Hi, I'd like us to build our own six-axis industrial robot arm. It's for small machine shops and packing lines that load machines and move light parts, and I expect to sell 1,500 a year. It has to carry 6 kg at the wrist and reach 1,373 mm from the base axis to the wrist centre, because customers' cells are laid out for that. People also hang about 12 kg of valves and feeders on the elbow. The gripper bolts to an ISO 9409-1-40-4-M6 face and may load the last three axes with 16, 10 and 6 N m. At the elbow it needs 24 V, six signals and air at 5 bar from a 6 mm hose.

Travel and speed, from the floor up: ±170° at 150°/s, 90° back to 160° forward at 160°/s, 315° in all at 170°/s, ±190° at 400°/s, ±140° at 400°/s and ±360° at 520°/s. It should come back to a taught point within ±0.1 mm. Nothing may drop when the power goes. Our controller stands beside it in its own cabinet and supplies 200 V three-phase.

It gets anchored to an ordinary concrete floor, among coolant splashes and dust, so IP54. Keep the arm under 155 kg, not counting anything that spreads the load on the floor, so that a shop hoist can place it. I want it to cost about €9,000 to build, without the controller. How you make it and who supplies what is up to you.

The designer's answer:

**What the second axis has to hold**

The worst case is the arm stretched level with both loads on. The 6 kg at the tool face ask 6 × 9.81 × 1.315 = 77 N m about J2, and the 12 kg on the elbow's pad 12 × 9.81 × 0.7 = 82 N m. With the arm's own weight I estimate 477 N m at J2 and 131 N m at J3. These two figures size most of the arm, and every kilogram beyond J2 counts.

J1 carries no weight, only inertia. Stretched, and with the motor's rotor, that is below 100 kg m², so a peak of 1,225 N m reaches 150°/s (2.6 rad/s) in at most 100 × 2.6 / 1,225 = 0.21 s.

**One-sided lower arm, forearm back in the middle**

The links are 150 mm forward and 450 up to J2, 600 to J3, 100 up to the forearm axis and 615 to the wrist. That gives 150 + 600 + √(615² + 100²) = 1,373 mm.

The lower arm could run between two cheeks or stand on one side. Two cheeks need a second bearing, bored in line with the first. I put the arm on the left, straight on the reducers' own main bearings, and the J2 and J3 motors on the right. The elbow brings the forearm back over the J1 axis.

For the wrist, three motors behind the elbow could drive nested shafts. That keeps weight back, but fills the forearm, where the cables must run. Instead the J5 motor lies in the forearm and the J6 motor in the wrist. They cost J2 only 9.81 × (1.4 × 1.07 + 1.1 × 1.22) = 28 N m.

**Three strong axes on cycloidal reducers**

J1 and J2 share one 4 N m, 4,500 rpm motor; J3 and J4 share one of 1 N m and 5,000 rpm. Fewer types help the price.

- **J1:** a 23-tooth pinion drives a 110-tooth ring round the cable tube, then a hollow 32.54:1 reducer. The total is 155.6:1, so 25 rpm at the joint is 3,890 at the motor. Rated torque is 490 N m.
- **J2:** 153:1 gives 4 × 153 × 0.8 = 490 N m. A reducer rated at 412 N m would fall short of 477, so I take the 784 N m size, with its spur stage made to order.
- **J3:** 175:1 gives 1 × 175 × 0.8 = 140 N m for the 131 needed. The stock 161:1 would give 129, so this spur stage is made to order too. Its 14 and 61 teeth of module 0.7 fit the stock centres, and at 170°/s the motor turns at 175.3 × 170 / 6 = 4,967 rpm.

Six M10 screws hold the lower arm to the J3 reducer. At 38 kN each they slip at 6 × 38,000 × 0.12 × 0.036 = 985 N m; the brake holds 3 × 175 = 525. A ground steel plate spreads their heads on the aluminium.

**Spur gears in the wrist, for the price**

Hollow strain-wave units would suit J4 and J5, but hobbed gears are the cheaper way at this cost aim. J4 has two stages, 20:80 and 14:112, so 32:1 and 28 N m rated. They turn a hollow shaft with a 36 mm bore on one preloaded crossed-roller bearing. The forearm's static moment there is below 100 N m, or 2 × 100 / 0.085 = 2.4 kN, against a static rating of 27.7 kN.

A J5 motor along the forearm would need a bevel pair. Laid crosswise, it needs only spur gears: 20:68, 24:74 and 17:60 make 37:1 and 20 N m rated. Backlash matters here, so both intermediate axles are eccentric by 0.3 mm. Swinging them ±25° moves each centre distance by 0.3 × sin 25° = 0.13 mm, which closes the last two meshes to about 0.02 mm.

J6 sits closest to the tool and has little room, so it gets a 50:1 strain-wave unit rated at 14 N m.

**Iron below, aluminium above**

The base loads no motor, so it is cast iron. Turret, lower arm, elbow, forearm and wrist housing are A356-T6 castings. In iron, the lower arm alone (about 8 kg) would gain 13 kg and ask J2 for another 13 × 9.81 × 0.3 = 38 N m, which it doesn't have.

At 1,500 a year, casting patterns pay for themselves. The enclosed gear and motor rooms need cores, which rules out pressure die casting. Most of their drafts are 1.2°, and only seats, joint faces and holes are machined. Gears are 16MnCr5, hobbed and case hardened; cable covers and cable posts are laser-cut sheet.

The foot has four M16 on a 260 mm square. It stands on a steel plate 940 × 760 × 20 mm, whose anchors are 840 × 660 mm apart. With the arm upright, J2's peak of 1,029 N m also pushes its axis sideways with an estimated 1.1 kN, 450 mm up. Together they tilt the base with 1,029 + 1,100 × 0.45 = 1,520 N m: 5.8 kN on a pair of bolts at the foot, but 2.3 kN on a pair of anchors 660 mm apart.

**Cables that twist instead of drag**

An outside loop round the base would need room for 340° of sweep. The harness rises through J1 instead, in a tube of 38 mm bore, with 470 mm between its holds to take the twist. It loops outside past J2, runs under a sheet cover on the lower arm and enters the elbow. The wrist wires pass through J4 with 306 mm of free length. The J6 leads turn round the J5 axis in a flat loop that winds like a clock spring. The air hose and the tool socket's cables end at the elbow cover.

**Keeping splashes out and grease in**

Lip seals close the turning joints, O-rings or gaskets, mostly of nitrile-coated steel, the bolted ones. Rubber bushes seal the harness at the end of its J1 and J4 lengths, so nothing turns in them.

**Building and servicing**

The J1 reducer is bolted up from inside the base, and the turret is lowered onto it. J2 and the lower arm follow. Elbow, forearm and J5 are built as one unit on the bench and bolted on at J3; the J6 unit comes last. The harness is drawn in through the open back of the base, and its panel is closed after wiring. Four D cells keep the encoder counts and are changed from outside. J1 to J4 have grease nipples, J5 and J6 plugged ports. Setting pins or notches mark every axis's zero.

**Check against the brief**

- **Reach 1,373 mm:** met.
- **6 kg plus 12 kg:** to be tested. J2 has 490 N m for an estimated 477, J3 140 for 131; that is 3% and 7% in hand with the load at the tool face. A load centred 70 mm beyond it asks another 4 N m of each, which leaves J2 2% and J3 4%. If the links come out heavier than I estimate, the arm may not carry its full load, so my estimate must still be checked against the weighed arm.
- **Wrist moments 16, 10 and 6 N m:** met, with 28, 20 and 14 rated.
- **Travel:** each axis has its range, but the cables are to be tested. The conduit past J2 bends to a radius of about 50 mm at the ends, which is tight, and the J5 loop has no reserve. Before release both need more length, or proof that the cables' makers allow these bends. J4, J5 and J6 have no hard stops, and the controller must bar angles at which the links meet.
- **Speed:** met, if the controller gives the current. J2 needs 153 × 160 / 6 = 4,080 rpm and J6 50 × 520 / 6 = 4,330, which is 2% and 8% too fast for 4,000 rpm motors. Theirs are therefore wound to order for 4,500 rpm on 200 V, and J1 takes J2's. For the same torque such a winding draws 4,500 / 4,000 of the current: 7.3 A instead of 6.5 on J1 and J2, and 1.4 instead of 1.2 on J6. Whether the controller gives this, and 23 A at peak on J1 and J2, must still be asked. J4 and J5 need only 2,133 and 2,467 rpm.
- **±0.1 mm:** to be tested. J5 backlash alone is about 0.85 mrad, or 0.09 mm at the tool face. J4's meshes can't be adjusted and add about 0.7 mrad, or 0.07 mm with J5 bent square. The sum over all axes must be worked out; if it is too large, J4 needs adjustable centres too.
- **No drop without power:** met. Every motor has a spring-applied brake; J2's holds 8 × 153 = 1,224 N m against 477, J3's 525 against 131, and the wrist's 96, 44 and 32 against 16, 10 and 6.
- **Tool face:** met, four M6 on 40 mm with a Ø50 h8 spigot.
- **24 V, six signals, air:** met at the elbow, by an eight-pin socket and a 6 mm union.
- **200 V supply:** met, all six motors are wound for it.
- **Concrete floor:** not shown. The 2.3 kN supposes a stiff plate; the pull on the anchor nearest the foot has to be calculated, and anchors chosen for it.
- **IP54:** to be tested.
- **Under 155 kg:** met at an estimated 138 kg; the floor plate adds 112.
- **€9,000:** not costed. Shared motors, spur gears in the wrist and castings serve it; the reducers and motor windings made to order work against it. Quotes for 1,500 a year must settle it.

design.py (build123d, millimetres) builds the pieces and their assembly, and ends with product, the parts list, where each made piece names the folder of its shop programs. Its other words: bodies: what moves as one, the first standing still; joins: how the copies of a body hold; joints: a tree, each at 0 in the pose drawn; couples: gears, screws, belts and cables; order: each copy with the way it comes from, and how far; show: about six seconds of the product at work; stands: false if it is held, hung or bolted down; mounted: what a wall, door or bench holds; carries: the load of its use; yearly: how many are made in a year; spec: the ratings, loads, sizes and flows of such a product; drives: what moves each axis; tools: tool points with their payload; harnesses: wires and cables with their ends, holds and runs, cut to length; tolerances: datums, sizes and fits that matter, by piece. Part 1 of 5:

FILE: design.py
"""Six-axis industrial robot arm, 6 kg payload, 1373 mm reach, on its floor plate.

Each link is drawn in its own frame: X forward, Y to the robot's left, Z up.
"""
import math
from functools import cache, partial
from typing import NamedTuple

from build123d import *


# ---------------------------------------------------------------- axes and pose
PLATE_T = 20
SHOULDER_X, SHOULDER_Z = 150, 450
ARM_L, ELBOW_Z, FOREARM_L, WRIST_L = 600, 100, 615, 100
POSE = {"J1": -36, "J2": -23, "J3": -26, "J4": 0, "J5": -87, "J6": 0}
TRAVEL = {"J1": (-170, 170), "J2": (-90, 160), "J3": (-170, 145), "J4": (-190, 190), "J5": (-140, 140), "J6": (-360, 360)}

BASE = Pos(0, 0, PLATE_T) * Rot(0, 0, 180)
TURRET = BASE * Rot(0, 0, POSE["J1"])
ARM = TURRET * Pos(SHOULDER_X, 0, SHOULDER_Z) * Rot(0, POSE["J2"], 0)
ELBOW = ARM * Pos(0, 0, ARM_L) * Rot(0, -POSE["J3"], 0)
FOREARM = ELBOW * Pos(0, 0, ELBOW_Z) * Rot(POSE["J4"], 0, 0)
WRIST = FOREARM * Pos(FOREARM_L, 0, 0) * Rot(0, -POSE["J5"], 0)
FLANGE = WRIST * Rot(POSE["J6"], 0, 0)

FRONT, LEFT, UP = Vector(1, 0, 0), Vector(0, 1, 0), Vector(0, 0, 1)
BACK, RIGHT, DOWN = -FRONT, -LEFT, -UP

# ---------------------------------------------------------------- shop standards
DRAFT = 1.2  # castings, each way from the parting
# The A356 castings come from the foundry in T6 (yield 165 MPa at least), and are machined after that.
LEAD_IN = 0.5  # chamfer on bores and shaft ends
EDGE_BREAK = 0.3  # milled along the cut edges of pieces too large to tumble, and not drawn
SEAL_LEAD, LIP_LEAD, LEAD_ANGLE = 0.7, 1.5, 30  # lead-ins that a seal passes: a side in a bore and on a shaft, degrees to the axis
LEAD_SLOPE = math.tan(math.radians(LEAD_ANGLE))
PRESS = 0.04  # interference of wheels on their shafts
SLIP, WIDE_SLIP = 0.03, 0.06  # play of H7 pilots and of the stop pins, taken off the spigot
SEAT_FIT, KEY_FIT = 0.015, 0.03  # interference of ball bearings and drawn cups, and of keys
JOURNAL_FIT = 0.01  # journals are k5
SHIM_STOCK, SHIM_T = 1.5, 0.5  # the laminated shim as bought, and as peeled for nominal sizes; the measured gap is 0.15 to 1.2
GASKET_T = 0.5  # steel with 0.025 of nitrile on each face: it keeps the bolts' preload and passes the motors' heat
RUBBER_T, RUBBER_GAP, FOAM_T, FOAM_GAP = 1, 0.8, 2, 1.4  # soft gaskets of covers that carry no load: as cut, and squeezed
J1_THIN, J4_THIN, J5_THIN = 0.04, 0.02, 0.01  # taken off the teeth of each wheel: half the backlash of a mesh
ZERO_PIN, NOTCH_D, NOTCH_L = 6, 3, 6  # at an axis's zero a setting pin passes both links (J1 to J3), or two notches line up (J4 to J6)
CLOCK_PIN, TORQUE_PIN = (5, 10), (8, 20)
GREASE_WAY, WAY_SEAL_SEAT = 5, (11.2, 1.5)  # where a way crosses a joint face it has an O-ring
SERRATED, RING_T = {4: (4.3, 8, 0.5), 5: (5.3, 10, 0.6)}, 0.8  # DIN 6798 washers, which bite through paint and oxide; a ring terminal's tongue
PITCH = {3: 0.5, 4: 0.7, 5: 0.8, 6: 1, 8: 1.25, 10: 1.5, 12: 1.75, 16: 2}
CLEAR = {3: 3.4, 4: 4.5, 5: 5.5, 6: 6.6, 8: 9, 10: 11, 12: 13.5, 16: 18}
ABOVE = (Align.CENTER, Align.CENTER, Align.MIN)


class Holes(NamedTuple):
    """Holes whose mouths lie at spots, on a face that looks along out."""
    name: str
    out: Vector
    spots: list
    d: float
    depth: float
    kind: str = "drilled"  # or tapped, reamed, countersunk, plunged
    through: bool = False
    seat: tuple = ()  # counterbore or spot face above the mouth: diameter, height
    passage: float = 0  # a tapped hole's drill goes on to this depth

    @property
    def drill_d(self):
        return round(self.d - PITCH[self.d] + 0.01, 1) if self.kind == "tapped" else self.d - 0.2 * (self.kind == "reamed")

    @property
    def drill_depth(self):
        spare = 2 * PITCH[self.d] if self.kind == "tapped" else 1.5 * (self.kind == "reamed")
        return self.passage or self.depth + spare * (not self.through)


class Bore(NamedTuple):
    """A stepped bore: (diameter, depth from the face) for each step. The fits get a chamfer, the steps among leads a seal's lead-in."""
    name: str
    out: Vector
    at: tuple
    steps: list
    fits: tuple = (0,)
    leads: tuple = ()

    def lead_in(self, k):
        """A step's chamfer: its width a side, and its angle to the axis."""
        if k in self.leads:
            return SEAL_LEAD, LEAD_ANGLE
        return LEAD_IN * (k in self.fits and (k == 0 or self.steps[k - 1][0] - self.steps[k][0] > 10)), 45


class Mouth(NamedTuple):
    """A seal's lead-in at the far end of a bore that is cut from the other side."""
    name: str
    out: Vector
    at: tuple
    d: float


class Flat(NamedTuple):
    """A milled seat: the box between two corners is cut away, with upright edges of radius r."""
    name: str
    out: Vector
    low: tuple
    high: tuple
    r: float = 11


class Teeth(NamedTuple):
    module: float
    count: int
    start: float
    end: float
    thin: float
    shift: float = 0

    @property
    def tip_d(self):
        return self.module * (self.count + 2 + 2 * self.shift)


class Round(NamedTuple):
    """A turned piece from z = 0 up: (diameter, z where it ends) for each step outside and inside. leads: the lead-in of the outer edge at a z."""
    outside: list
    inside: list = []
    edge: float = LEAD_IN
    leads: dict = {}


class Motor(NamedTuple):
    """A servo motor: flange face at z = 0, shaft toward +z, sockets toward +x."""
    square: float
    flange_t: float
    length: float
    pilot: tuple
    pcd: float
    bolt: int
    shaft_d: float
    shoulder: float
    shaft_l: float
    end_thread: int
    thread_l: float


class Spurs(NamedTuple):
    """The first stage of a cycloidal reducer with 40 pins: the input gear's pinion between two wheels, from z = start to end in the carrier."""
    module: float
    pinion: int
    wheel: int
    start: float
    end: float

    @property
    def ratio(self):
        return 1 + 40 * self.wheel / self.pinion


def centres(a, b):
    return a.module * (a.count + b.count) / 2


def facing(at, out, toward=None):
    """The plane at a point whose z is out and whose x is toward."""
    return Plane(at, x_dir=toward or (UP if abs(out.X) > 0.9 else FRONT), z_dir=out)


def circle_of(at, out, pcd, angles):
    """Points on a bolt circle. Angles count from X toward Y or Z, and about X from Z toward Y."""
    u, v = (UP, LEFT) if out.X else (FRONT, UP) if out.Y else (FRONT, LEFT)
    return [Vector(at) + (u * math.cos(math.radians(a)) + v * math.sin(math.radians(a))) * (pcd / 2) for a in angles]


def evenly(count, first=0):
    return [first + 360 * k / count for k in range(count)]


def both_sides(half):
    """An outline that is symmetric about its first axis, from its lower half."""
    return half + [(a, -b, *r) for a, b, *r in reversed(half)]


def zero_notch(axis, out, at, depth=NOTCH_L):
    return Holes(f"{axis} zero notch", out, [at], NOTCH_D, depth, "plunged")


def clocking(name, out, at):
    return Holes(name, out, [at], CLOCK_PIN[0], CLOCK_PIN[1] / 2 + 0.5)


CORNERS = evenly(4, 45)

# ---------------------------------------------------------------- motors
BIG = Motor(130, 14, 173, (110, 6), 145, 8, 16, 20, 49.5, 6, 18)
MID = Motor(90, 5, 138, (80, 5), 100, 6, 10, 6, 29.5, 5, 10)  # the key ends before the draw bolt's thread begins
J5_MOTOR = Motor(60, 4, 100, (50, 3), 70, 5, 9, 10.5, 28.5, 3, 9)
J6_MOTOR = Motor(60, 4, 90, (50, 3), 70, 5, 9, 10.5, 22, 3, 9)
KEYS = {16: (5, 10.3), 10: (3, 6.4), 9: (3, 5.9)}  # ISO 773 by shaft: width, keyway's floor from the axis
J1_END_WASHER, J6_END_WASHER = (6.4, 22, 4), (3.2, 13, 2)  # each bridges the shaft's end and clamps a hub on the shoulder
CAP_W, CAP_H, CAP_FOOT_W, CAP_FOOT_H = 76, 22, 90, 10
TAIL_D, TAIL_L = 50, 58  # brake and encoder of the wrist motors
BIG_PLUG, SMALL_PLUG = (28, 43, 62), (16, 18, 26)  # barrel, stand-off, leg
SOCKET_BACK, SOCKET_PAD = 26, {BIG: 12, MID: 2}
SEAM, FRONT_SHIELD, REAR_SHIELDS = 0.8, 22, {BIG: (7, 44), MID: (12,)}
PILOT_GROOVE_W, PILOT_GROOVE_Z = 3.9, {BIG: 3.35, MID: 2.35}  # the O-ring seals beyond the lead-in

# ---------------------------------------------------------------- floor plate and base
PLATE_X, PLATE_Y, ANCHOR_IN = (-310, 630), (-245, 515), 50
PLATE_CORNER, PLATE_CHAMFER = 6, 0.5
FOOT, FOOT_T, FOOT_HOLES, FOOT_RELIEF = 300, 13, 260, 86
BASE_R, BASE_H, BASE_WALL, DECK_Z = 141, 215, 10, 192
BOX_X, BOX_Y, BOX_H = -155, 104, 212
PANEL_SEAT_X = BOX_X + RUBBER_GAP
BOTTOM_D, BOTTOM_T, BOTTOM_SEAT_Z, BOTTOM_PCD = 290, 3, 5, 277
WINDOW_Y, WINDOW_Z = 88, (30, 186)
RECESS_X, RECESS_Z, RECESS_DEPTH = (10, 71), (140, 170), 3
NIPPLE_X, NIPPLE_Z, GREASE_R = 137, 203, 60
STOP_X, STOP_T, STOP_W, STOP_ROOT, STOP_H, STOP_FOOT = -127, 25, 16, 30, 60, (84, 14)
J1_SPIGOT, J1_CARRIER_PCD = (93, 4), 140
PANEL_T, PANEL_Y, PANEL_Z = 4, 100, (10, 208)
SOCKETS_AT = [(BOX_X - PANEL_T, 42, z) for z in (67, 143)]
SOCKET_FLANGE, SOCKET_HOLES, SOCKET_CUT, SOCKET_H, HOOD_H = (93, 43), (83, 32), (65, 35), 29, 56  # size 10B housing
BATTERY_AT, BATTERY_W, BATTERY_L, BATTERY_SCREWS = (BOX_X - PANEL_T, -48, 128), 74, 66, 88
FUSE_AT, FUSE_H, FUSE_FOOT = (BOX_X, -24, 176), 10, 2.8
CELL_D, CELL_L = 34, 61.5  # IEC R20
UNION_AT, EARTH_AT, EARTH_NUT_T = (BOX_X - PANEL_T, -36, 52), (BOX_X - PANEL_T, -70, 52), 4.7
EARTH_LUG_X, EARTH_LUG_Y, EARTH_LUG_Z = (-118, -98), -66, 74  # cast inside the window

FOOT_SPOTS = circle_of((0, 0, FOOT_T), UP, FOOT_HOLES * math.sqrt(2), CORNERS)
ANCHOR_HOLES = Holes("anchor holes", UP, [(x, y, 0) for x in (PLATE_X[0] + ANCHOR_IN, PLATE_X[1] - ANCHOR_IN) for y in (PLATE_Y[0] + ANCHOR_IN, PLATE_Y[1] - ANCHOR_IN)], 22, PLATE_T, through=True)
PLATE_THREADS = Holes("foot bolts", UP, [(p.X, p.Y, 0) for p in FOOT_SPOTS], 16, PLATE_T, "tapped", True)
FOOT_BOLTS = Holes("foot bolts", UP, FOOT_SPOTS, CLEAR[16], FOOT_T, through=True, seat=(32, 6))
J1_CARRIER_BOLTS = Holes("J1 carrier bolts", DOWN, circle_of((0, 0, DECK_Z + 2), UP, J1_CARRIER_PCD, evenly(9, 20)), CLEAR[10], BASE_H - DECK_Z - 2, through=True, seat=(18, 3))
J1_STOP_THREADS = Holes("J1 stop", UP, [(STOP_X + 3, y, BASE_H) for y in (-28, 28)], 10, 19, "tapped")
PANEL_THREADS = Holes("panel screws", BACK, [(PANEL_SEAT_X, y, z) for y in (-80, 80) for z in (20, 198)], 8, 14, "tapped")
BASE_EARTH_THREADS = Holes("earth points", BACK, [(EARTH_LUG_X[0] + 2, EARTH_LUG_Y - 7, z) for z in (43, EARTH_LUG_Z - 7)], 5, 12, "tapped", seat=(18, 3))
BOTTOM_THREADS = Holes("bottom cover", DOWN, circle_of((0, 0, BOTTOM_SEAT_Z), UP, BOTTOM_PCD, evenly(12, 15)), 4, 10, "tapped")
BOTTOM_SCREWS = Holes("screws", UP, [(p.X, p.Y, BOTTOM_T) for p in BOTTOM_THREADS.spots], CLEAR[4], BOTTOM_T, "countersunk", True)
J1_ZERO_AT = circle_of((0, 0, BASE_H), UP, 234, [210])[0]
BASE_CUTS = [
    Flat("relief between the feet", DOWN, (-FOOT_RELIEF, -FOOT / 2 - 14, 0), (FOOT_RELIEF, FOOT / 2 + 14, 4)),
    Bore("bottom cover seat", DOWN, (0, 0, 0), [(BOTTOM_D + 2, BOTTOM_SEAT_Z)], ()),
    Flat("nipple flat", FRONT, (NIPPLE_X, -46, 188), (BASE_R + 1, 46, BASE_H + 14)),
    Bore("J1 pilot", UP, (0, 0, BASE_H), [(J1_SPIGOT[0], 5), (80, BASE_H - DECK_Z + 1)]),
    Holes("grease way", UP, [(GREASE_R, 0, BASE_H - WAY_SEAL_SEAT[1])], GREASE_WAY, BASE_H - NIPPLE_Z, seat=WAY_SEAL_SEAT),
    Holes("J1 grease inlet", FRONT, [(NIPPLE_X, 0, NIPPLE_Z)], 8, 10, "tapped", passage=NIPPLE_X - GREASE_R + 3),
    Holes("J1 zero pin", UP, [J1_ZERO_AT], ZERO_PIN, 8, "reamed"),
    FOOT_BOLTS, J1_CARRIER_BOLTS, J1_STOP_THREADS, PANEL_THREADS, BASE_EARTH_THREADS, BOTTOM_THREADS]

# ---------------------------------------------------------------- J1 drive
J1_RATIO, J1_CASE_D, J1_CASE_Z, J1_PILOT = 32.54, 222, (220.5, 265), (182, 15)
J1_CASE_PCD, J1_CASE_ANGLES, J1_DOWEL_ANGLE = 202, (-50, -10, 70, 110, 150, 190, 230), 30
J1_PINION_TEETH, CENTRE_TEETH = Teeth(1.5, 23, 16, 30, J1_THIN), Teeth(1.5, 110, 0, 10, J1_THIN)
J1_MOTOR_AT = (0, -centres(J1_PINION_TEETH, CENTRE_TEETH), 345)
J1_BEARING, J1_SEAL = (55, 72, 9), (45, 60, 7)  # bore, outside, width
SLEEVE_Z, CENTRE_GEAR_Z, J1_TOP_BEARING_Z, J1_SEAL_Z, TUBE_Z = 270, 296, 310, 321, 207
J1_END_ROOM = 0.8  # over the centre gear's upper bearing, so that the turret seats on the reducer's case alone
CENTRE_PCD, TUBE_PCD, TUBE_GROOVE = 76, 60, (42, 10, 12.8)
J1_PINION = Round([(28, J1_PINION_TEETH.start), (J1_PINION_TEETH.tip_d, J1_PINION_TEETH.end)], [(BIG.shaft_d, J1_PINION_TEETH.end)])
CENTRE_GEAR = Round([(CENTRE_TEETH.tip_d, CENTRE_TEETH.end), (60, 14)], [(J1_BEARING[0], 14)])
CABLE_TUBE_L = 126
CABLE_TUBE = Round([(72, 4), (J1_SEAL[0] - SLIP, CABLE_TUBE_L)], [(38, CABLE_TUBE_L)], 1, {CABLE_TUBE_L: LIP_LEAD})
J1_BUSH, J4_BUSH = (23.5, 52, 10), (7, 68, 10)  # slit bushes that grip and seal the harness where its moving length ends: bore, outside, length
MOUTH_BUSH, MOUTH_COLLAR = (34, CABLE_TUBE.inside[0][0], 16), (46, 5)  # the harness glides over it into the cable tube
CENTRE_GEAR_BOLTS = Holes("sleeve screws", UP, circle_of((0, 0, CENTRE_TEETH.end), UP, CENTRE_PCD, evenly(6)), CLEAR[5], CENTRE_TEETH.end, "countersunk", True)
TUBE_BOLTS = Holes("flange screws", DOWN, circle_of((0, 0, 0), UP, TUBE_PCD, CORNERS), CLEAR[5], 4, through=True)

# ---------------------------------------------------------------- turret and J2
DISC_R, DISC_Z, RING_R = 124, (277, 326), 112
HOUSING_R, J2_MOTOR_Y, J2_WALL_Y, J2_CASE_Y, HUB_Y = 98, 29, 33, 70, 112
J2_WALL = [(8, 290), (168, 286, 10), (207, 319, 4), (198, 338, 4), (SHOULDER_X + HOUSING_R, 424, HOUSING_R), (SHOULDER_X + HOUSING_R, SHOULDER_Z + HOUSING_R, HOUSING_R - 1),
           (SHOULDER_X - HOUSING_R, SHOULDER_Z + HOUSING_R, HOUSING_R - 1), (SHOULDER_X - HOUSING_R, 420, 6), (40, 412, 6), (38, 397, 4), (8, 397, 6)]
J2_SPURS, J2_CASE, J2_PILOT, J2_CASE_PCD, J2_CARRIER_D = Spurs(0.9, 15, 57, 27, 35), (189, 24), (160, 10), 175, 135
J2_STOP_XZ, J2_OVERRUN, J2_BUFFER, STOP_SEAT_D = (-30, 130), 2, (30, 40, 26), 44  # the pin on the arm, degrees past each end, its sleeve, its seats
J2_ZERO_XZ, J3_ZERO_XZ = (-100, -44), (86, -8)  # from each axis
# Two DIN 580 M10 lift the folded robot, and come off after transport. The forearm lies between their slings, which keep it upright.
EYE_SEAT_D, REAR_EYE_AT, TOP_EYE_AT = 28, (-130, 0, 329), (SHOULDER_X, 47, SHOULDER_Z + HOUSING_R - 2)
J2_CASE_ANGLES = evenly(16, 11.25)
J2_MOTOR_AT, J2_CASE_AT = (SHOULDER_X, J2_MOTOR_Y, SHOULDER_Z), (SHOULDER_X, J2_CASE_Y, SHOULDER_Z)
SEAT_Z, SEAT_HALF = J1_MOTOR_AT[2], 67
CONDUIT_D, CLAMP_W, CLAMP_HOLES, CLAMP_FOOT = 30, 14, 46, 4
CLAMP_RISE = CONDUIT_D / 2 + 2
TURRET_CLAMP_AT, POST_AT, POST_HOLES = (-62, 74, SEAT_Z), (-J1_BUSH[0] / 2, 0, SEAT_Z), (14, 30)
TURRET_POST_HOLES = (27, 43)
J2_CLAMP_AT, CLIP_HOLES = (70, -16, SEAT_Z), (10, 19)

J1_CASE_BOLTS = Holes("J1 case bolts", UP, circle_of((0, 0, 319), UP, J1_CASE_PCD, J1_CASE_ANGLES), CLEAR[10], 319 - J1_CASE_Z[1], through=True, seat=(21, 32))
J1_DOWEL = Holes("J1 dowel", DOWN, circle_of((0, 0, J1_CASE_Z[1]), UP, J1_CASE_PCD, [J1_DOWEL_ANGLE]), 8, 11, "reamed")
J1_DOG = Holes("J1 stop dog", DOWN, [(-STOP_X, 0, DISC_Z[0] + 1)], 16, 29, "tapped", seat=(26, 2))
J1_MOTOR_THREADS = Holes("J1 motor", UP, circle_of(J1_MOTOR_AT, UP, BIG.pcd, CORNERS), 8, 13, "tapped")
J1_OUTLET = Holes("J1 grease outlet", RIGHT, [(0, -134, 304)], 8, 13, "tapped", True, seat=(16, 3))
J2_MOTOR_THREADS = Holes("J2 motor", RIGHT, circle_of(J2_MOTOR_AT, LEFT, BIG.pcd, CORNERS), 8, 13, "tapped")
J2_CASE_THREADS = Holes("J2 case", LEFT, circle_of(J2_CASE_AT, LEFT, J2_CASE_PCD, J2_CASE_ANGLES), 8, 18, "tapped")
# Grease enters J2 and J3 beside the motor, passes through the reducer and its spur stage, and leaves by the plugs in the arm's hub.
PILOT_ROOM = 12  # depth of the reducers' seats: grease spreads behind their pilots
J2_INLET = Holes("J2 grease inlet", RIGHT, circle_of(J2_MOTOR_AT, LEFT, 152, [100]), 8, 10, "tapped", passage=J2_CASE_Y - PILOT_ROOM - J2_MOTOR_Y + 1)  # clear of the eyebolt
J2_GUARD_THREADS = Holes("motor guard", RIGHT, circle_of(J2_MOTOR_AT, LEFT, 148, (0, 180)), 6, 12, "tapped")
TURRET_CLAMP_THREADS = Holes("conduit clamp", UP, circle_of(TURRET_CLAMP_AT, UP, CLAMP_HOLES, (0, 180)), 5, 10, "tapped")
POST_THREADS = Holes("cable post", UP, [(POST_AT[0] - x, 0, SEAT_Z) for x in TURRET_POST_HOLES], 5, 12, "tapped")
J2_CLAMP_THREADS = Holes("J2 cable clamp", UP, [Vector(J2_CLAMP_AT) + BACK * x for x in CLIP_HOLES], 3, 6, "tapped")
J1_ZERO_HOLE = Holes("J1 zero pin", UP, [(J1_ZERO_AT.X, J1_ZERO_AT.Y, 312)], ZERO_PIN, 312 - DISC_Z[0], "reamed", True, seat=(11, 16))
J2_ZERO_HOLE = Holes("J2 zero pin", LEFT, [(SHOULDER_X + J2_ZERO_XZ[0], J2_CASE_Y - 4, SHOULDER_Z + J2_ZERO_XZ[1])], ZERO_PIN, 10, "reamed", seat=(11, 3))


def stop_seat(angle):
    """A milled seat that the J2 buffer meets square to its path, a little past that end of the travel."""
    side = math.copysign(1, angle)
    pin = Vector(J2_STOP_XZ[0], 0, J2_STOP_XZ[1]).rotate(Axis.Y, angle + side * J2_OVERRUN)
    at = Vector(J2_CASE_AT) + pin - LEFT.cross(pin).normalized() * (side * (STOP_SEAT_D - J2_BUFFER[1]) / 2)
    return Bore("J2 stop seat", LEFT, tuple(at), [(STOP_SEAT_D, 30)], ())


TURRET_CUTS = [
    Flat("J2 clamp seat", UP, (38, -46, SEAT_Z), (SEAT_HALF + 12, -3, SEAT_Z + 7)),
    Flat("J1 motor seat", UP, (-SEAT_HALF - 12, -180, SEAT_Z), (SEAT_HALF + 12, -33, SEAT_Z + 7)),
    Flat("clamp seats", UP, (-106, -56, SEAT_Z), (-2, 98, SEAT_Z + 7)),
    Bore("J1 pilot, gear room, bearing and seal seats", DOWN, (0, 0, J1_CASE_Z[1]),
         [(J1_PILOT[0], 16), (174, 45), (J1_BEARING[1] - SEAT_FIT, 54 + J1_END_ROOM), (J1_SEAL[1], 63), (48, 72)], (0, 2, 3), (0, 3)),
    Bore("sealing bush seat", UP, (0, 0, SEAT_Z + 6), [(J1_BUSH[1], 6 + J1_BUSH[2])], ()),
    Bore("J1 motor pilot and pinion room", UP, J1_MOTOR_AT, [(BIG.pilot[0], 7), (44, 59)], leads=(0,)),
    Bore("J2 pilots", LEFT, J2_CASE_AT, [(J2_PILOT[0], PILOT_ROOM), (BIG.pilot[0], J2_CASE_Y - J2_MOTOR_Y)], (0, 1), (0,)),
    Mouth("J2 motor pilot", RIGHT, J2_MOTOR_AT, BIG.pilot[0]),
    Holes("rear eyebolt", UP, [REAR_EYE_AT], 10, 23, "tapped", True, seat=(EYE_SEAT_D, 4)),
    Holes("top eyebolt", UP, [TOP_EYE_AT], 10, 20, "tapped", seat=(EYE_SEAT_D, 4)),
    *[stop_seat(angle) for angle in TRAVEL["J2"]], J1_ZERO_HOLE, J2_ZERO_HOLE,
    J1_CASE_BOLTS, J1_DOWEL, J1_DOG, J1_MOTOR_THREADS, J1_OUTLET, J2_MOTOR_THREADS, J2_CASE_THREADS, J2_INLET, J2_GUARD_THREADS, TURRET_CLAMP_THREADS, POST_THREADS, J2_CLAMP_THREADS]

# ---------------------------------------------------------------- lower arm
ARM_Y, ARM_PARTING, GROOVE_Y, RIB_FLOOR_Y = (92, 155), 140, 144, 127
J2_HUB_R, J3_HUB_R, WAIST = 89, 75, 60
ARM_HALF = [(J2_HUB_R, -J2_HUB_R, J2_HUB_R), (J2_HUB_R, 56, 150), (WAIST, 202, 200), (WAIST, 488, 120), (J3_HUB_R, 548, 120), (J3_HUB_R, ARM_L + J3_HUB_R, J3_HUB_R)]
ARM_OUTLINE = ARM_HALF + [(-x, z, r) for x, z, r in reversed(ARM_HALF)]
ARM_POCKETS = [[(0, 338, 7), (52, 496, 12), (-52, 496, 12)],
               [(0, 304, 7), (-38, 186, 30), (-24, 150, 14), (24, 150, 14), (38, 186, 30)],
               [(51, 172, 7), (51, 462, 7), (7, 321, 30)],
               [(-51, 172, 7), (-7, 321, 30), (-51, 462, 7)]]
GROOVE_W, GROOVE_Z, RUNOUT_Z, RUNOUT_STEP = 70, (108, 530), 80, 2
ARM_EARS, EAR_OUTLINE = ((J2_ZERO_XZ, 0), (J3_ZERO_XZ, ARM_L)), both_sides([(-28, -26, 2), (10, -7, 9)])
J2_HUB_PCD, J2_HUB_ANGLES = 101, [side + 19 * k for side in (90, 270) for k in range(-2, 3)]
J3_HUB_PCD, J3_HUB_ANGLES = 72, [side + 30 * k for side in (0, 180) for k in (-1, 0, 1)]
HUB_SEAT_Y, J3_SEAT_Y = 142, 140.5
J3_PLATE = (94, 50, 3.5)  # ground, and free of paint like its seat, so that the six bolts keep their 38 kN (73.5 N m)
J3_DOWEL_PCD, J3_DOWEL_ANGLE = 83, 48
ADAPTER_D, ADAPTER_L, ADAPTER_SUNK, ADAPTER_SEAT = 40, 20, 5.2, 15.5
ADAPTER = Round([(ADAPTER_D - SLIP, ADAPTER_L)], [(24, ADAPTER_L)], leads={ADAPTER_L: SEAL_LEAD})  # centres the arm on a reducer
COVER_W, COVER_Z, COVER_CORNER, PILLAR_L, SHEET_T = 86, (147, 476), 9, 40, 1.5
COVER_Y = HUB_SEAT_Y + PILLAR_L + SHEET_T
COVER_SEAM_Z, COVER_SEAM = 201, 1
COVER_SCREWS, COVER_END_SCREWS = ([(x, z) for x in (-28, 28) for z in rows] for rows in ((220, 425), (164, 458)))  # clear of the bends
ARM_CLAMPS_AT = [(0, HUB_SEAT_Y, z) for z in (148, 474)]

J2_HUB_BOLTS = Holes("J2 hub bolts", LEFT, circle_of((0, HUB_SEAT_Y, 0), LEFT, J2_HUB_PCD, J2_HUB_ANGLES), CLEAR[8], HUB_SEAT_Y - HUB_Y, through=True, seat=(17.5, 6))
J2_OUTLETS = Holes("J2 grease outlets", LEFT, circle_of((0, HUB_SEAT_Y, 0), LEFT, J2_HUB_PCD, (0, 180)), 8, 14, "tapped", seat=(15, 4), passage=HUB_SEAT_Y - HUB_Y)
J3_HUB_BOLTS = Holes("J3 hub bolts", LEFT, circle_of((0, J3_SEAT_Y, ARM_L), LEFT, J3_HUB_PCD, J3_HUB_ANGLES), CLEAR[10], J3_SEAT_Y - HUB_Y, through=True)
J3_DOWEL = Holes("J3 dowel", RIGHT, circle_of((0, HUB_Y, ARM_L), LEFT, J3_DOWEL_PCD, [J3_DOWEL_ANGLE]), TORQUE_PIN[0], TORQUE_PIN[1] / 2 + 1)
J3_OUTLET = Holes("J3 grease outlet", LEFT, [(0, J3_SEAT_Y, ARM_L)], 8, J3_SEAT_Y - HUB_Y - ADAPTER_SEAT, "tapped", True)
ARM_EARTH_THREAD = Holes("earth point", LEFT, [(24, HUB_SEAT_Y, 390)], 5, 13, "tapped")
ARM_CLAMP_THREADS = Holes("conduit clamps", LEFT, [p for at in ARM_CLAMPS_AT for p in circle_of(at, LEFT, CLAMP_HOLES, (0, 180))], 5, 10, "tapped")
COVER_THREADS = Holes("cover pillars", LEFT, [(x, HUB_SEAT_Y, z) for x, z in COVER_SCREWS], 5, 10, "tapped", seat=(11, 4))
COVER_END_THREADS = Holes("end pillars", LEFT, [(x, HUB_SEAT_Y, z) for x, z in COVER_END_SCREWS], 4, 10, "tapped", seat=(11, 4))
STOP_PAD_Y, J2_PIN_SEAT, J3_PIN_SEAT, J3_BUFFER, J3_STOP_R = ARM_Y[0] + 2, 22, 16, (20, 28, 18), 88
J2_PIN_D, J2_PIN_L, J3_PIN_D, J3_PIN_L = J2_BUFFER[0], J2_PIN_SEAT + 52, J3_BUFFER[0], J3_PIN_SEAT + 28
J2_PIN, J3_PIN = Round([(J2_PIN_D - WIDE_SLIP, J2_PIN_L)], [], 1), Round([(J3_PIN_D - WIDE_SLIP, J3_PIN_L)])
J2_PIN_BOLT = Holes("bolt", UP, [(0, 0, 52)], CLEAR[12], 52, through=True, seat=(19, J2_PIN_L - 52))
J3_PIN_BOLT = Holes("bolt", UP, [(0, 0, 32)], CLEAR[8], 32, through=True, seat=(14, J3_PIN_L - 32))
J2_STOP_THREAD = Holes("J2 stop", RIGHT, [(side * J2_STOP_XZ[0], STOP_PAD_Y + J2_PIN_SEAT, J2_STOP_XZ[1]) for side in (1, -1)], 12, 21, "tapped")
J3_DOG_THREAD = Holes("J3 stop dog", RIGHT, [(0, HUB_Y + J3_PIN_SEAT, ARM_L - J3_STOP_R)], 8, GROOVE_Y - HUB_Y - J3_PIN_SEAT, "tapped", True)
J3_SPARE_THREAD = Holes("second J3 stop", RIGHT, circle_of((0, HUB_Y, ARM_L), LEFT, 2 * J3_STOP_R, [230]), 8, 16, "tapped")
ARM_ZERO_HOLES = Holes("zero pins", RIGHT, [(x, HUB_Y, z + hub) for (x, z), hub in ARM_EARS], ZERO_PIN, GROOVE_Y - HUB_Y, "reamed", True)
ARM_CUTS = [
    *[Bore(f"{axis} adapter seat", RIGHT, (0, HUB_Y, z), [(46.4, 2), (ADAPTER_D, ADAPTER_SEAT)], (1,), (1,)) for axis, z in (("J2", 0), ("J3", ARM_L))],
    *[Bore("grease way seal", RIGHT, (x, HUB_Y, z), [WAY_SEAL_SEAT], ()) for x, _, z in J2_OUTLETS.spots],
    Flat("stop pad", RIGHT, (-47, ARM_Y[0] - 1, J2_STOP_XZ[1] - 22), (47, STOP_PAD_Y, J2_STOP_XZ[1] + 22)),
    *[Bore("stop seat", RIGHT, (x, y - depth, z), [(d, depth)])
      for h, d, depth in ((J2_STOP_THREAD, J2_PIN_D, J2_PIN_SEAT), (J3_DOG_THREAD, J3_PIN_D, J3_PIN_SEAT)) for x, y, z in h.spots],
    Bore("J3 plate seat", LEFT, (0, ARM_Y[1], ARM_L), [(J3_PLATE[0] + 4, ARM_Y[1] - J3_SEAT_Y)], ()),
    *[Flat("clamp seat", LEFT, (-31, y, z - 10), (31, GROOVE_Y + 1, z + 10), 5.5) for _, y, z in ARM_CLAMPS_AT],
    *[Flat("earth seat", LEFT, (x - 7, y, z - 28), (x + 7, GROOVE_Y + 1, z + 8), 5.5) for x, y, z in ARM_EARTH_THREAD.spots],
    J2_HUB_BOLTS, J2_OUTLETS, J3_HUB_BOLTS, J3_DOWEL, J3_OUTLET, ARM_EARTH_THREAD, ARM_CLAMP_THREADS, COVER_THREADS, COVER_END_THREADS,
    J2_STOP_THREAD, J3_DOG_THREAD, J3_SPARE_THREAD, ARM_ZERO_HOLES]

# ---------------------------------------------------------------- elbow, J3 and J4
J3_SPURS, J3_CASE, J3_PILOT, J3_CASE_PCD, J3_CARRIER_D = Spurs(0.7, 14, 61, 24, 31), (145, 20), (124, 10), 135, 105
J3_CASE_ANGLES = evenly(10, 18)
J3_MOTOR_Y, J3_CASE_Y, ELBOW_PARTING, J3_HOUSING_R = 40, 74, 64, 76
CASE_COVER_X, CASE_FLOOR_X, CASE_FRONT_X, ROOF_X = 138, 106, 157, 42
CASE_X = (84, CASE_COVER_X - GASKET_T)
CASE_OUTLINE = [(82, 10, 18), (82, 196, 18), (-135, 191, 30), (-135, 15, 30)]
CASE_ROOM = [(74, 23, 55), (74, 179, 55), (-121, 176, 45), (-121, 30, 45)]
J3_STOP_AT = circle_of((0, J3_CASE_Y, 0), LEFT, 2 * J3_STOP_R, [102.5])[0]
J4_PINION_TEETH, J4_WHEEL_TEETH = Teeth(1, 20, 10, 24, J4_THIN), Teeth(1, 80, 0, 10, J4_THIN)
J4_SECOND_TEETH, J4_FINAL_TEETH = Teeth(1.25, 14, 19, 32, J4_THIN, 0.3), Teeth(1.25, 112, 0, 11, J4_THIN, -0.3)
J4_MOTOR_AT = (92, -90, 128)
J4_SPAN = math.hypot(J4_MOTOR_AT[1], J4_MOTOR_AT[2] - ELBOW_Z)
J4_FIRST, J4_LAST = centres(J4_PINION_TEETH, J4_WHEEL_TEETH), centres(J4_SECOND_TEETH, J4_FINAL_TEETH)
J4_SECOND_ANGLE = math.atan2(J4_MOTOR_AT[2] - ELBOW_Z, J4_MOTOR_AT[1]) + math.acos((J4_SPAN ** 2 + J4_LAST ** 2 - J4_FIRST ** 2) / (2 * J4_SPAN * J4_LAST))
J4_SECOND_YZ = (J4_LAST * math.cos(J4_SECOND_ANGLE), ELBOW_Z + J4_LAST * math.sin(J4_SECOND_ANGLE))
J4_BEARING, J4_REAR_SEAL, J4_FRONT_SEAL, J4_SMALL_BEARING = (70, 100, 13), (65, 80, 7), (80, 90, 5), (10, 22, 6)
J4_END_ROOM = 0.8  # the pinion shaft's bearing in the cover locates it; the one in the casing floats in an H7 seat
# The outer ring stands proud by the nip: 0.10 to 0.28 with the seat's depth and the ring's width (0/-0.12) at their limits.
# The retainer bridges from the ring to its own rim, so the ring always gets over half of the eight screws' 44 kN.
NIP, NIP_TOLERANCE, J4_RETAINER_T, J4_RETAINER_PCD = 0.25, 0.03, 6, 116
J4_RETAINER = Round([(134, J4_RETAINER_T)], [(92, J4_RETAINER_T)], 0.3)
BONDED_SEAL = (5.7, 10, 1)
J4_BEARING_X, J4_HUB_L = CASE_COVER_X - NIP, 18
J4_SHOULDER_X = J4_BEARING_X + J4_BEARING[2]
J4_SHAFT_X, J4_SECOND_X, J4_WHEEL_X, J4_FINAL_X, J4_BOLT_PCD, J4_BORE = 93, 100, 109, J4_BEARING_X - J4_HUB_L, 50, 36
J4_PINION = Round([(17, J4_PINION_TEETH.start), (J4_PINION_TEETH.tip_d, J4_PINION_TEETH.end)], [(MID.shaft_d, J4_PINION_TEETH.end)], 0.3)
J4_WHEEL = Round([(J4_WHEEL_TEETH.tip_d, 10)], [(13, 10)], 0.3)
J4_SECOND = Round([(10 + JOURNAL_FIT, 6), (13 + PRESS, J4_SECOND_TEETH.start), (15, 21), (J4_SECOND_TEETH.tip_d, J4_SECOND_TEETH.end), (13, 38), (10 + JOURNAL_FIT, 44)], [], 0.3)
# A ring nut, tightened to 270 N m by a castellated socket, clamps the final gear and the bearing's inner ring against the shaft's collar.
J4_THREAD_D, J4_THREAD_PITCH, J4_THREAD_Z, J4_RELIEF = 68, 1, (16, 25), (66.4, 27.5)  # M68x1 with a DIN 76-B relief
J4_NUT_D, J4_NUT_L, J4_NUT_SLOTS, J4_SLOT_W, J4_SLOT_DEPTH = 74, 10, 6, 6, 2.5
J4_NUT = Round([(J4_NUT_D, J4_NUT_L)], [(J4_THREAD_D, J4_NUT_L)], 0.3)
J4_FINAL = Round([(J4_FINAL_TEETH.tip_d, J4_FINAL_TEETH.end), (78, J4_HUB_L)], [(J4_THREAD_D, J4_HUB_L)])
J4_SHAFT_L, J4_COLLAR = 69, J4_SHOULDER_X - J4_SHAFT_X
J4_SHAFT = Round([(J4_REAR_SEAL[0], J4_THREAD_Z[0]), (J4_THREAD_D, J4_THREAD_Z[1]), J4_RELIEF, (J4_THREAD_D + 2 * PRESS, 45.5),
                  (J4_BEARING[0] + JOURNAL_FIT, J4_COLLAR), (J4_FRONT_SEAL[0] - SLIP, J4_SHAFT_L)], [(J4_BORE, J4_SHAFT_L)],
                 leads={0: LIP_LEAD, J4_THREAD_Z[0]: 0.7, J4_COLLAR: 1})
J4_BUSH_X, J4_BUSH_COLLAR = CASE_X[0], (76, 3)  # the collar keeps the fixed bush off the turning shaft
ELBOW_COVER = [(38, 50), (38, 176), (-30, 176), (-70, 136), (-70, 50)]
ELBOW_COVER_W, ELBOW_COVER_T, GROMMET_AT, ELBOW_WALL_Y = 80, 3, (-24, J3_MOTOR_Y, 114), 48
ELBOW_POST_AT = (44, ELBOW_WALL_Y, ELBOW_Z)

J4_SHAFT_BOLTS = Holes("forearm bolts", DOWN, circle_of((0, 0, 11), UP, J4_BOLT_PCD, evenly(6)), CLEAR[6], 58, through=True, seat=(10.5, 11))
J4_SHAFT_PIN = clocking("forearm pin", UP, (0, J4_BOLT_PCD / 2 + 3, J4_SHAFT_L))
J4_RETAINER_THREADS = Holes("screws", UP, circle_of((0, 0, J4_RETAINER_T), UP, J4_RETAINER_PCD, evenly(8, 22.5)), 5, J4_RETAINER_T, "tapped", True)
J4_RETAINER_SCREWS = Holes("bearing retainer", FRONT, circle_of((CASE_FRONT_X - BONDED_SEAL[2], 0, ELBOW_Z), FRONT, J4_RETAINER_PCD, evenly(8, 22.5)), CLEAR[5],
                           CASE_FRONT_X - BONDED_SEAL[2] - CASE_COVER_X, through=True, seat=(11, BONDED_SEAL[2]))
J3_CASE_THREADS = Holes("J3 case", LEFT, circle_of((0, J3_CASE_Y, 0), LEFT, J3_CASE_PCD, J3_CASE_ANGLES), 6, 17, "tapped")
J3_MOTOR_THREADS = Holes("J3 motor", LEFT, circle_of((0, J3_CASE_Y - PILOT_ROOM, 0), LEFT, MID.pcd, CORNERS), 6, J3_CASE_Y - PILOT_ROOM - J3_MOTOR_Y, "tapped", True)
ELBOW_COVER_THREADS = Holes("cable cover", LEFT, [(x, J3_CASE_Y, 64) for x in (-21, 21)], 5, J3_CASE_Y - J3_MOTOR_Y, "tapped", True)
ELBOW_POST_THREADS = Holes("cable post", LEFT, [(ELBOW_POST_AT[0] + x, J3_CASE_Y - 3, ELBOW_Z) for x in POST_HOLES], 5, J3_CASE_Y - 3 - ELBOW_WALL_Y, "tapped", True)
J3_STOP_THREAD = Holes("J3 stop", LEFT, [J3_STOP_AT + RIGHT * J3_PIN_SEAT], 8, 14, "tapped", True)
J3_INLET = Holes("J3 grease inlet", RIGHT, [(0, J3_MOTOR_Y, -57)], 8, 10, "tapped", passage=J3_CASE_Y - PILOT_ROOM - J3_MOTOR_Y + 1)
J4_MOTOR_THREADS = Holes("J4 motor", BACK, circle_of(J4_MOTOR_AT, FRONT, MID.pcd, (45, 225, 315)), 6, 11, "tapped", passage=16)
CASE_THREADS = Holes("gear case cover", FRONT, [(CASE_X[1], y, z) for y, z in ((68, 27), (68, 179), (-20, 185), (-20, 20), (-117, 171), (-117, 35))], 6, 13, "tapped")
CASE_DOWELS = Holes("cover dowels", FRONT, [(CASE_X[1], 48, 185), (CASE_X[1], -78, 21)], 5, 8, "reamed")
ELBOW_CUTS = [
    Flat("J4 motor seat", BACK, (CASE_X[0] - 1, -150, 81), (J4_MOTOR_AT[0], -43, 175)),
    Flat("J3 motor seat", RIGHT, (-88, J3_MOTOR_Y - 3, -88), (MID.square / 2 + 1.5, J3_MOTOR_Y, 88)),
    Bore("J3 pilots", LEFT, (0, J3_CASE_Y, 0), [(J3_PILOT[0], PILOT_ROOM), (MID.pilot[0], J3_CASE_Y - J3_MOTOR_Y)], (0, 1), (0,)),
    Mouth("J3 motor pilot", RIGHT, (0, J3_MOTOR_Y, 0), MID.pilot[0]),
    Bore("J4 seal and bush seats", FRONT, (CASE_FLOOR_X, 0, ELBOW_Z), [(J4_REAR_SEAL[1], 13), (J4_BUSH[1], 23)], leads=(0,)),
    Bore("J3 stop seat", LEFT, tuple(J3_STOP_AT), [(J3_PIN_D, J3_PIN_SEAT)]),
    Holes("J3 zero pin", LEFT, [(J3_ZERO_XZ[0], J3_CASE_Y - 4, J3_ZERO_XZ[1])], ZERO_PIN, 10, "reamed", seat=(11, 3)),
    Bore("second gear bearing seat", FRONT, (CASE_FLOOR_X, *J4_SECOND_YZ), [(J4_SMALL_BEARING[1], J4_SMALL_BEARING[2] + J4_END_ROOM), (17, 7.5)]),
    Bore("J4 motor pilot", BACK, J4_MOTOR_AT, [(MID.pilot[0], 5.5), (28, 15)], leads=(0,)),
    Holes("equipment pad", RIGHT, [(103, -137, z) for z in (60, 100, 140)], 6, 9, "tapped", seat=(12, 3)),
    J3_CASE_THREADS, J3_MOTOR_THREADS, ELBOW_COVER_THREADS, ELBOW_POST_THREADS, J3_STOP_THREAD, J3_INLET, J4_MOTOR_THREADS, CASE_THREADS, CASE_DOWELS]
CASE_BOLTS = Holes("cover bolts", FRONT, [(CASE_FRONT_X - 5, y, z) for _, y, z in CASE_THREADS.spots], CLEAR[6], 14, through=True, seat=(11, 5))
J4_PORTS = Holes("J4 grease ports", FRONT, [(CASE_FRONT_X, -62, z) for z in (42, 164)], 8, CASE_FRONT_X - CASE_COVER_X, "tapped", True)
COVER_DOWELS = Holes("cover dowels", BACK, [(CASE_COVER_X, y, z) for _, y, z in CASE_DOWELS.spots], CASE_DOWELS.d, 9, "reamed")
CASE_COVER_CUTS = [
    Bore("J4 bearing and seal seats", BACK, (CASE_COVER_X, 0, ELBOW_Z), [(J4_BEARING[1] - SEAT_FIT, J4_BEARING[2] - NIP), (J4_FRONT_SEAL[1], CASE_FRONT_X - CASE_COVER_X)], (0, 1)),
    Mouth("J4 front seal seat", FRONT, (CASE_FRONT_X, 0, ELBOW_Z), J4_FRONT_SEAL[1]),
    Bore("second gear bearing seat", BACK, (CASE_COVER_X, *J4_SECOND_YZ), [(J4_SMALL_BEARING[1] - SEAT_FIT, J4_SMALL_BEARING[2]), (17, 7.5)]),
    zero_notch("J4", FRONT, (CASE_FRONT_X, 0, ELBOW_Z + 50), 1.5),
    COVER_DOWELS, CASE_BOLTS, J4_PORTS, J4_RETAINER_SCREWS]

# ---------------------------------------------------------------- forearm and J5
ROOT_X, TUBE_D, TUBE_WALL, ROOT_T = 159, 96, 6, 24
ROOT_PILOT, ROOT_GROOVE = 3, (66, 72, 1.6)  # depth of the J4 shaft's seat, and the O-ring's groove round its bolts: inside, outside, deep
ROOT_SEAT_X = ROOT_X + ROOT_PILOT
CHEEK_Y, FORK_X, FORK_ROUND, MOTOR_SIDE_Y, GEAR_FLOOR_Y, GEAR_SIDE_Y = 42, 512, 1, 55, -56, -84

FORK_OUTLINE = both_sides([(290, -40), (413, -45, 200), (465, -54, 150), (606, -54, 120), (677, -42, 20)])
GEAR_COVER_OUTLINE = both_sides([(413, -43, 4), (465, -52, 150), (606, -52, 120), (675, -40.5, 18)])
GEAR_ROOM = both_sides([(428, -30, 12), (480, -40, 40), (655, -40, 40)])
MOTOR_ROOM = both_sides([(376, -28, 10), (420, -30, 40), (440, -39, 20), (506, -39, 11)])
MOTOR_COVER_OUTLINE = both_sides([(345, -39, 22), (413, -43.5, 200), (465, -52, 150), (606, -52, 120), (672, -41, 22)])
MOTOR_COVER_ROOM = both_sides([(353, -27, 14), (420, -29, 40), (440, -37, 20), (600, -37, 60), (662, -32, 22)])
MOTOR_COVER_REBATE = both_sides([(348, -30.5, 19), (414, -32.5, 20), (436, -44, 20), (512, -44, 40), (540, -41, 40), (600, -41, 64), (667, -36, 26)])
MOTOR_COVER_H, MOTOR_COVER_WALL, GEAR_COVER_T = 22, 4, 6
MOTOR_COVER_CROWN = [(0, 0), (7, 0.7), (14, 3), (19, 7.5), (MOTOR_COVER_H, 15)]  # height, and how far the side has drawn in
J5_PINION_TEETH, J5_WHEEL2_TEETH = Teeth(1, 20, 9.5, 19.5, 3 * J5_THIN), Teeth(1, 68, 0, 8.5, 3 * J5_THIN)
J5_SECOND_TEETH, J5_WHEEL3_TEETH = Teeth(1, 24, 9, 18.5, J5_THIN), Teeth(1, 74, 0, 8, J5_THIN)
J5_THIRD_TEETH, J5_FINAL_TEETH = Teeth(1.25, 17, 0, 10, J5_THIN), Teeth(1.25, 60, 0, 9, J5_THIN)
J5_THIRD_X = FOREARM_L - centres(J5_THIRD_TEETH, J5_FINAL_TEETH)
J5_SECOND_X = J5_THIRD_X - centres(J5_SECOND_TEETH, J5_WHEEL3_TEETH)
J5_MOTOR_X = J5_SECOND_X - centres(J5_PINION_TEETH, J5_WHEEL2_TEETH)
J5_GEARS_Y, J5_FINAL_Y, TRUNNION_Y = -62, -71, 35
J5_BEARING, J5_SEAL, NEEDLES = (40, 52, 7), (40, 47, 4), (8, 12, 8)
# Each trunnion's lead-in is held within 0.05: with the corner of its pilot in the wrist housing it forms the three-cornered groove of an O-ring.
TRUNNION_LEAD, TRUNNION_RING, TRUNNION_RING_Y = 1.6, (37.5, 1.5), TRUNNION_Y + 0.6
NEEDLE_PLAY = 0.03  # the circle under the needles of a fitted cup is this much over its nominal size
AXLE_PCD, AXLE_PILOT, AXLE_GROOVE, J5_FINAL_PCD, PIVOT_PCD = 32, 4, (7, 28.8, 29.75), 26, 30
# Each axle's journal is eccentric to its pilot, square to the line of centres, and its flange swings in two slots: 0.13 of centre distance each way.
# Backlash is set with all gears in, the last mesh first: a screwdriver turns the axle by its tip, and a key tightens the screws through the holes in the wheel.
# These screws' thread lock is a dry nylon patch (DIN 267-28), so they can be set again.
AXLE_THROW, AXLE_SWING, AXLE_RIM, AXLE_TIP_SLOT = Vector(0, 0.3, 0), 25, 2.5, (1.5, 1.2)
AXLE_ANGLES, AXLE_SLOTS = [side + k * AXLE_SWING for side in (90, 270) for k in (-1, 1)], [(side - 2 * AXLE_SWING, side + 2 * AXLE_SWING) for side in (90, 270)]
AXLE_SEATS = [Vector(x - AXLE_THROW.X, GEAR_FLOOR_Y, -AXLE_THROW.Y) for x in (J5_SECOND_X, J5_THIRD_X)]
J5_PINION = Round([(17, J5_PINION_TEETH.start), (J5_PINION_TEETH.tip_d, J5_PINION_TEETH.end)], [(J5_MOTOR.shaft_d, J5_PINION_TEETH.end)], 0.3)
# The HK0808 cups run on h5 journals and sit in N6 bores. A wheel closes its pinion's bore, so that is honed back to size once the wheel is on.
J5_SECOND = Round([(17 + PRESS, J5_SECOND_TEETH.start), (J5_SECOND_TEETH.tip_d, 18.5)], [(NEEDLES[1] - SEAT_FIT, 18.5)], 0.3)
J5_THIRD = Round([(J5_THIRD_TEETH.tip_d, J5_THIRD_TEETH.end), (17 + PRESS, 18.5)], [(NEEDLES[1] - SEAT_FIT, 18.5)], 0.3)
J5_WHEEL2 = Round([(J5_WHEEL2_TEETH.tip_d, J5_WHEEL2_TEETH.end)], [(17, J5_WHEEL2_TEETH.end)], 0.3)
J5_WHEEL3 = Round([(J5_WHEEL3_TEETH.tip_d, 8)], [(17, 8)], 0.3)
J5_FINAL_L, J5_SHOULDER = -TRUNNION_Y - J5_FINAL_Y, GEAR_FLOOR_Y - J5_FINAL_Y
J5_FINAL = Round([(J5_FINAL_TEETH.tip_d, 9), (43.5, J5_SHOULDER), (J5_BEARING[0] + JOURNAL_FIT, J5_FINAL_L)], [], 0.3, {J5_FINAL_L: TRUNNION_LEAD})
J5_AXLE = Round([(12 - SLIP, AXLE_PILOT), (42, AXLE_PILOT + AXLE_RIM), (21, 9), (15, 9.9), (NEEDLES[0], 31.5)], [], 0.3)
PIVOT_L, PIVOT_COLLAR = 22.5, MOTOR_SIDE_Y - TRUNNION_Y + SHIM_T
J5_PIVOT = Round([(J5_BEARING[0] + JOURNAL_FIT, PIVOT_COLLAR), (43.5, PIVOT_L)], [(18, PIVOT_L)], leads={0: TRUNNION_LEAD})
P_CLIP_D, P_CLIP_T, P_CLIP_W, P_CLIP_REACH, P_CLIP_TURN = 5, 0.8, 6, 8, -15  # it holds the J6 leads on the pivot, where their loop begins

J5_WHEEL2_HOLES, J5_WHEEL3_HOLES = (Holes("ways for the key", UP, circle_of((0, 0, wheel.end), UP, AXLE_PCD, AXLE_ANGLES), 7, wheel.end, through=True)
                                    for wheel in (J5_WHEEL2_TEETH, J5_WHEEL3_TEETH))
SET_SCREWS = [Holes("set screw", out, [out * 8.5 + UP * 4], 3, 4.5, "tapped", True) for out in (BACK, LEFT)]
J5_FINAL_BOLTS = Holes("housing bolts", DOWN, circle_of((0, 0, 19), UP, J5_FINAL_PCD, evenly(6, 30)), CLEAR[5], 17, through=True, seat=(9.5, 19))
J5_FINAL_PIN = clocking("housing pin", UP, (-14.5, 0, J5_FINAL_L))
PIVOT_BOLTS = Holes("housing bolts", UP, circle_of((0, 0, 12), UP, PIVOT_PCD, CORNERS), CLEAR[4], 12, through=True, seat=(7.5, PIVOT_L - 12))
PIVOT_CLIP_THREAD = Holes("lead clip", UP, [(14.5, 0, PIVOT_L)], 3, 6, "tapped")
ROOT_THREADS = Holes("J4 shaft", BACK, circle_of((ROOT_SEAT_X, 0, 0), FRONT, J4_BOLT_PCD, evenly(6)), 6, 14, "tapped")
J5_MOTOR_THREADS = Holes("J5 motor", RIGHT, circle_of((J5_MOTOR_X, GEAR_FLOOR_Y, 0), LEFT, J5_MOTOR.pcd, CORNERS), 5, -GEAR_FLOOR_Y - CHEEK_Y, "tapped", True)
AXLE_THREADS = Holes("gear axles", RIGHT, [p for seat in AXLE_SEATS for p in circle_of(seat, LEFT, AXLE_PCD, AXLE_ANGLES)], 5, 9.3, "tapped")
GEAR_COVER_THREADS = Holes("gear cover", RIGHT, [(x, GEAR_SIDE_Y, z) for x, z in [(421, 0)] + both_sides([(468, -44.5), (530, -45), (594, -45), (655, -30)])], 5, 8, "tapped")
MOTOR_COVER_THREADS = Holes("motor cover", LEFT, [(x, MOTOR_SIDE_Y, z) for x, z in both_sides([(392, -36), (555, -45)])], 6, 11, "tapped")
FOREARM_POST_AT, J6_CLAMPS_AT = (380, MOTOR_SIDE_Y, 0), [(Vector(546, MOTOR_SIDE_Y, -25), FRONT), (Vector(505, MOTOR_SIDE_Y, -8), BACK)]  # each clamp with the way of its toe
FOREARM_POST_THREADS = Holes("cable post", LEFT, [(FOREARM_POST_AT[0] - x, MOTOR_SIDE_Y, FOREARM_POST_AT[2]) for x in CLIP_HOLES], 3, 6, "tapped")
J6_CLAMP_THREADS = Holes("J6 cable clamp", LEFT, [at - toe * x for at, toe in J6_CLAMPS_AT for x in CLIP_HOLES], 3, 6, "tapped")
FOREARM_CUTS = [
    Flat("J5 motor seat", LEFT, (J5_MOTOR_X - 31.5, -CHEEK_Y, -36), (J5_MOTOR_X + 31, -CHEEK_Y + 4, 36), 10.5),
    Bore("J4 shaft pilot", BACK, (ROOT_X, 0, 0), [(J4_FRONT_SEAL[0], ROOT_PILOT), (J4_BORE, ROOT_T + 1)]),
    Bore("J5 motor pilot", RIGHT, (J5_MOTOR_X, GEAR_FLOOR_Y, 0), [(J5_MOTOR.pilot[0], 15)]),
    Bore("right bearing and seal seats", RIGHT, (FOREARM_L, GEAR_FLOOR_Y, 0), [(J5_BEARING[1] - SEAT_FIT, 7), (J5_SEAL[1], 15)], (0, 1), (1,)),
    Bore("left bearing and seal seats", LEFT, (FOREARM_L, MOTOR_SIDE_Y, 0), [(J5_BEARING[1] - SEAT_FIT, 7), (J5_SEAL[1], 14)], (0, 1), (1,)),
    Holes("axle pilots", RIGHT, AXLE_SEATS, 12, 5, "reamed"),
    Holes("equipment and lifting threads", RIGHT, [(405, GEAR_SIDE_Y, z) for z in (-20, 20)], 6, 9, "tapped"),
    clocking("J4 shaft pin", BACK, (ROOT_SEAT_X, -J4_SHAFT_PIN.spots[0][1], 0)),
    zero_notch("J4", BACK, (ROOT_X, 0, TUBE_D / 2)), zero_notch("J5", LEFT, (FOREARM_L, MOTOR_SIDE_Y, 51.5), MOTOR_SIDE_Y - CHEEK_Y + 0.5),
    ROOT_THREADS, J5_MOTOR_THREADS, AXLE_THREADS, GEAR_COVER_THREADS, MOTOR_COVER_THREADS, FOREARM_POST_THREADS, J6_CLAMP_THREADS]
GEAR_COVER_SCREWS = Holes("cover screws", UP, [(x, z, GEAR_COVER_T) for x, _, z in GEAR_COVER_THREADS.spots], CLEAR[5], GEAR_COVER_T, "countersunk", True)
J5_PORTS = Holes("J5 grease ports", UP, [(x, 0, GEAR_COVER_T) for x in (438, 648)], 6, GEAR_COVER_T, "tapped", True)
MOTOR_COVER_BOLTS = Holes("cover bolts", UP, [(x, z, 6.5) for x, _, z in MOTOR_COVER_THREADS.spots], CLEAR[6], 6.5, through=True)
MOTOR_COVER_CUTS = [*[Flat("bolt notch", UP, (x - 7, min(z - 5.5, z * 1.5), h), (x + 7, max(z + 5.5, z * 1.5), MOTOR_COVER_H + 1), 5.5) for x, z, h in MOTOR_COVER_BOLTS.spots], MOTOR_COVER_BOLTS]

# ---------------------------------------------------------------- wrist and J6
WRIST_HALF_W, WRIST_HALF_H, BODY_X = 39.5, 45, (52, 64)
WRIST_FRONT_X = BODY_X[0] - GASKET_T
WRIST_OUTLINE = both_sides([(-48, -WRIST_HALF_H, 34), (60, -WRIST_HALF_H)])
J6_RATIO, J6_CASE, J6_CASE_PCD, J6_OUTPUT_X, J6_OUTPUT_PCD = 50, (79, 22), 71, 91, 36
J6_FACE_RING, J6_GROOVE = 54, 1.6
TOOL_FLANGE = Round([(50, WRIST_L - J6_OUTPUT_X)], [(16, 4), (25, WRIST_L - J6_OUTPUT_X)])  # ISO 9409-1-40-4-M6
BODY_THREADS = Holes("flange body", FRONT, [(WRIST_FRONT_X, y, z) for y in (-29, 29) for z in (-38, 38)], 5, 14, "tapped")
BODY_DOWELS = Holes("dowels", FRONT, [(WRIST_FRONT_X, 17, 39), (WRIST_FRONT_X, -12, -39)], 4, 6, "reamed")
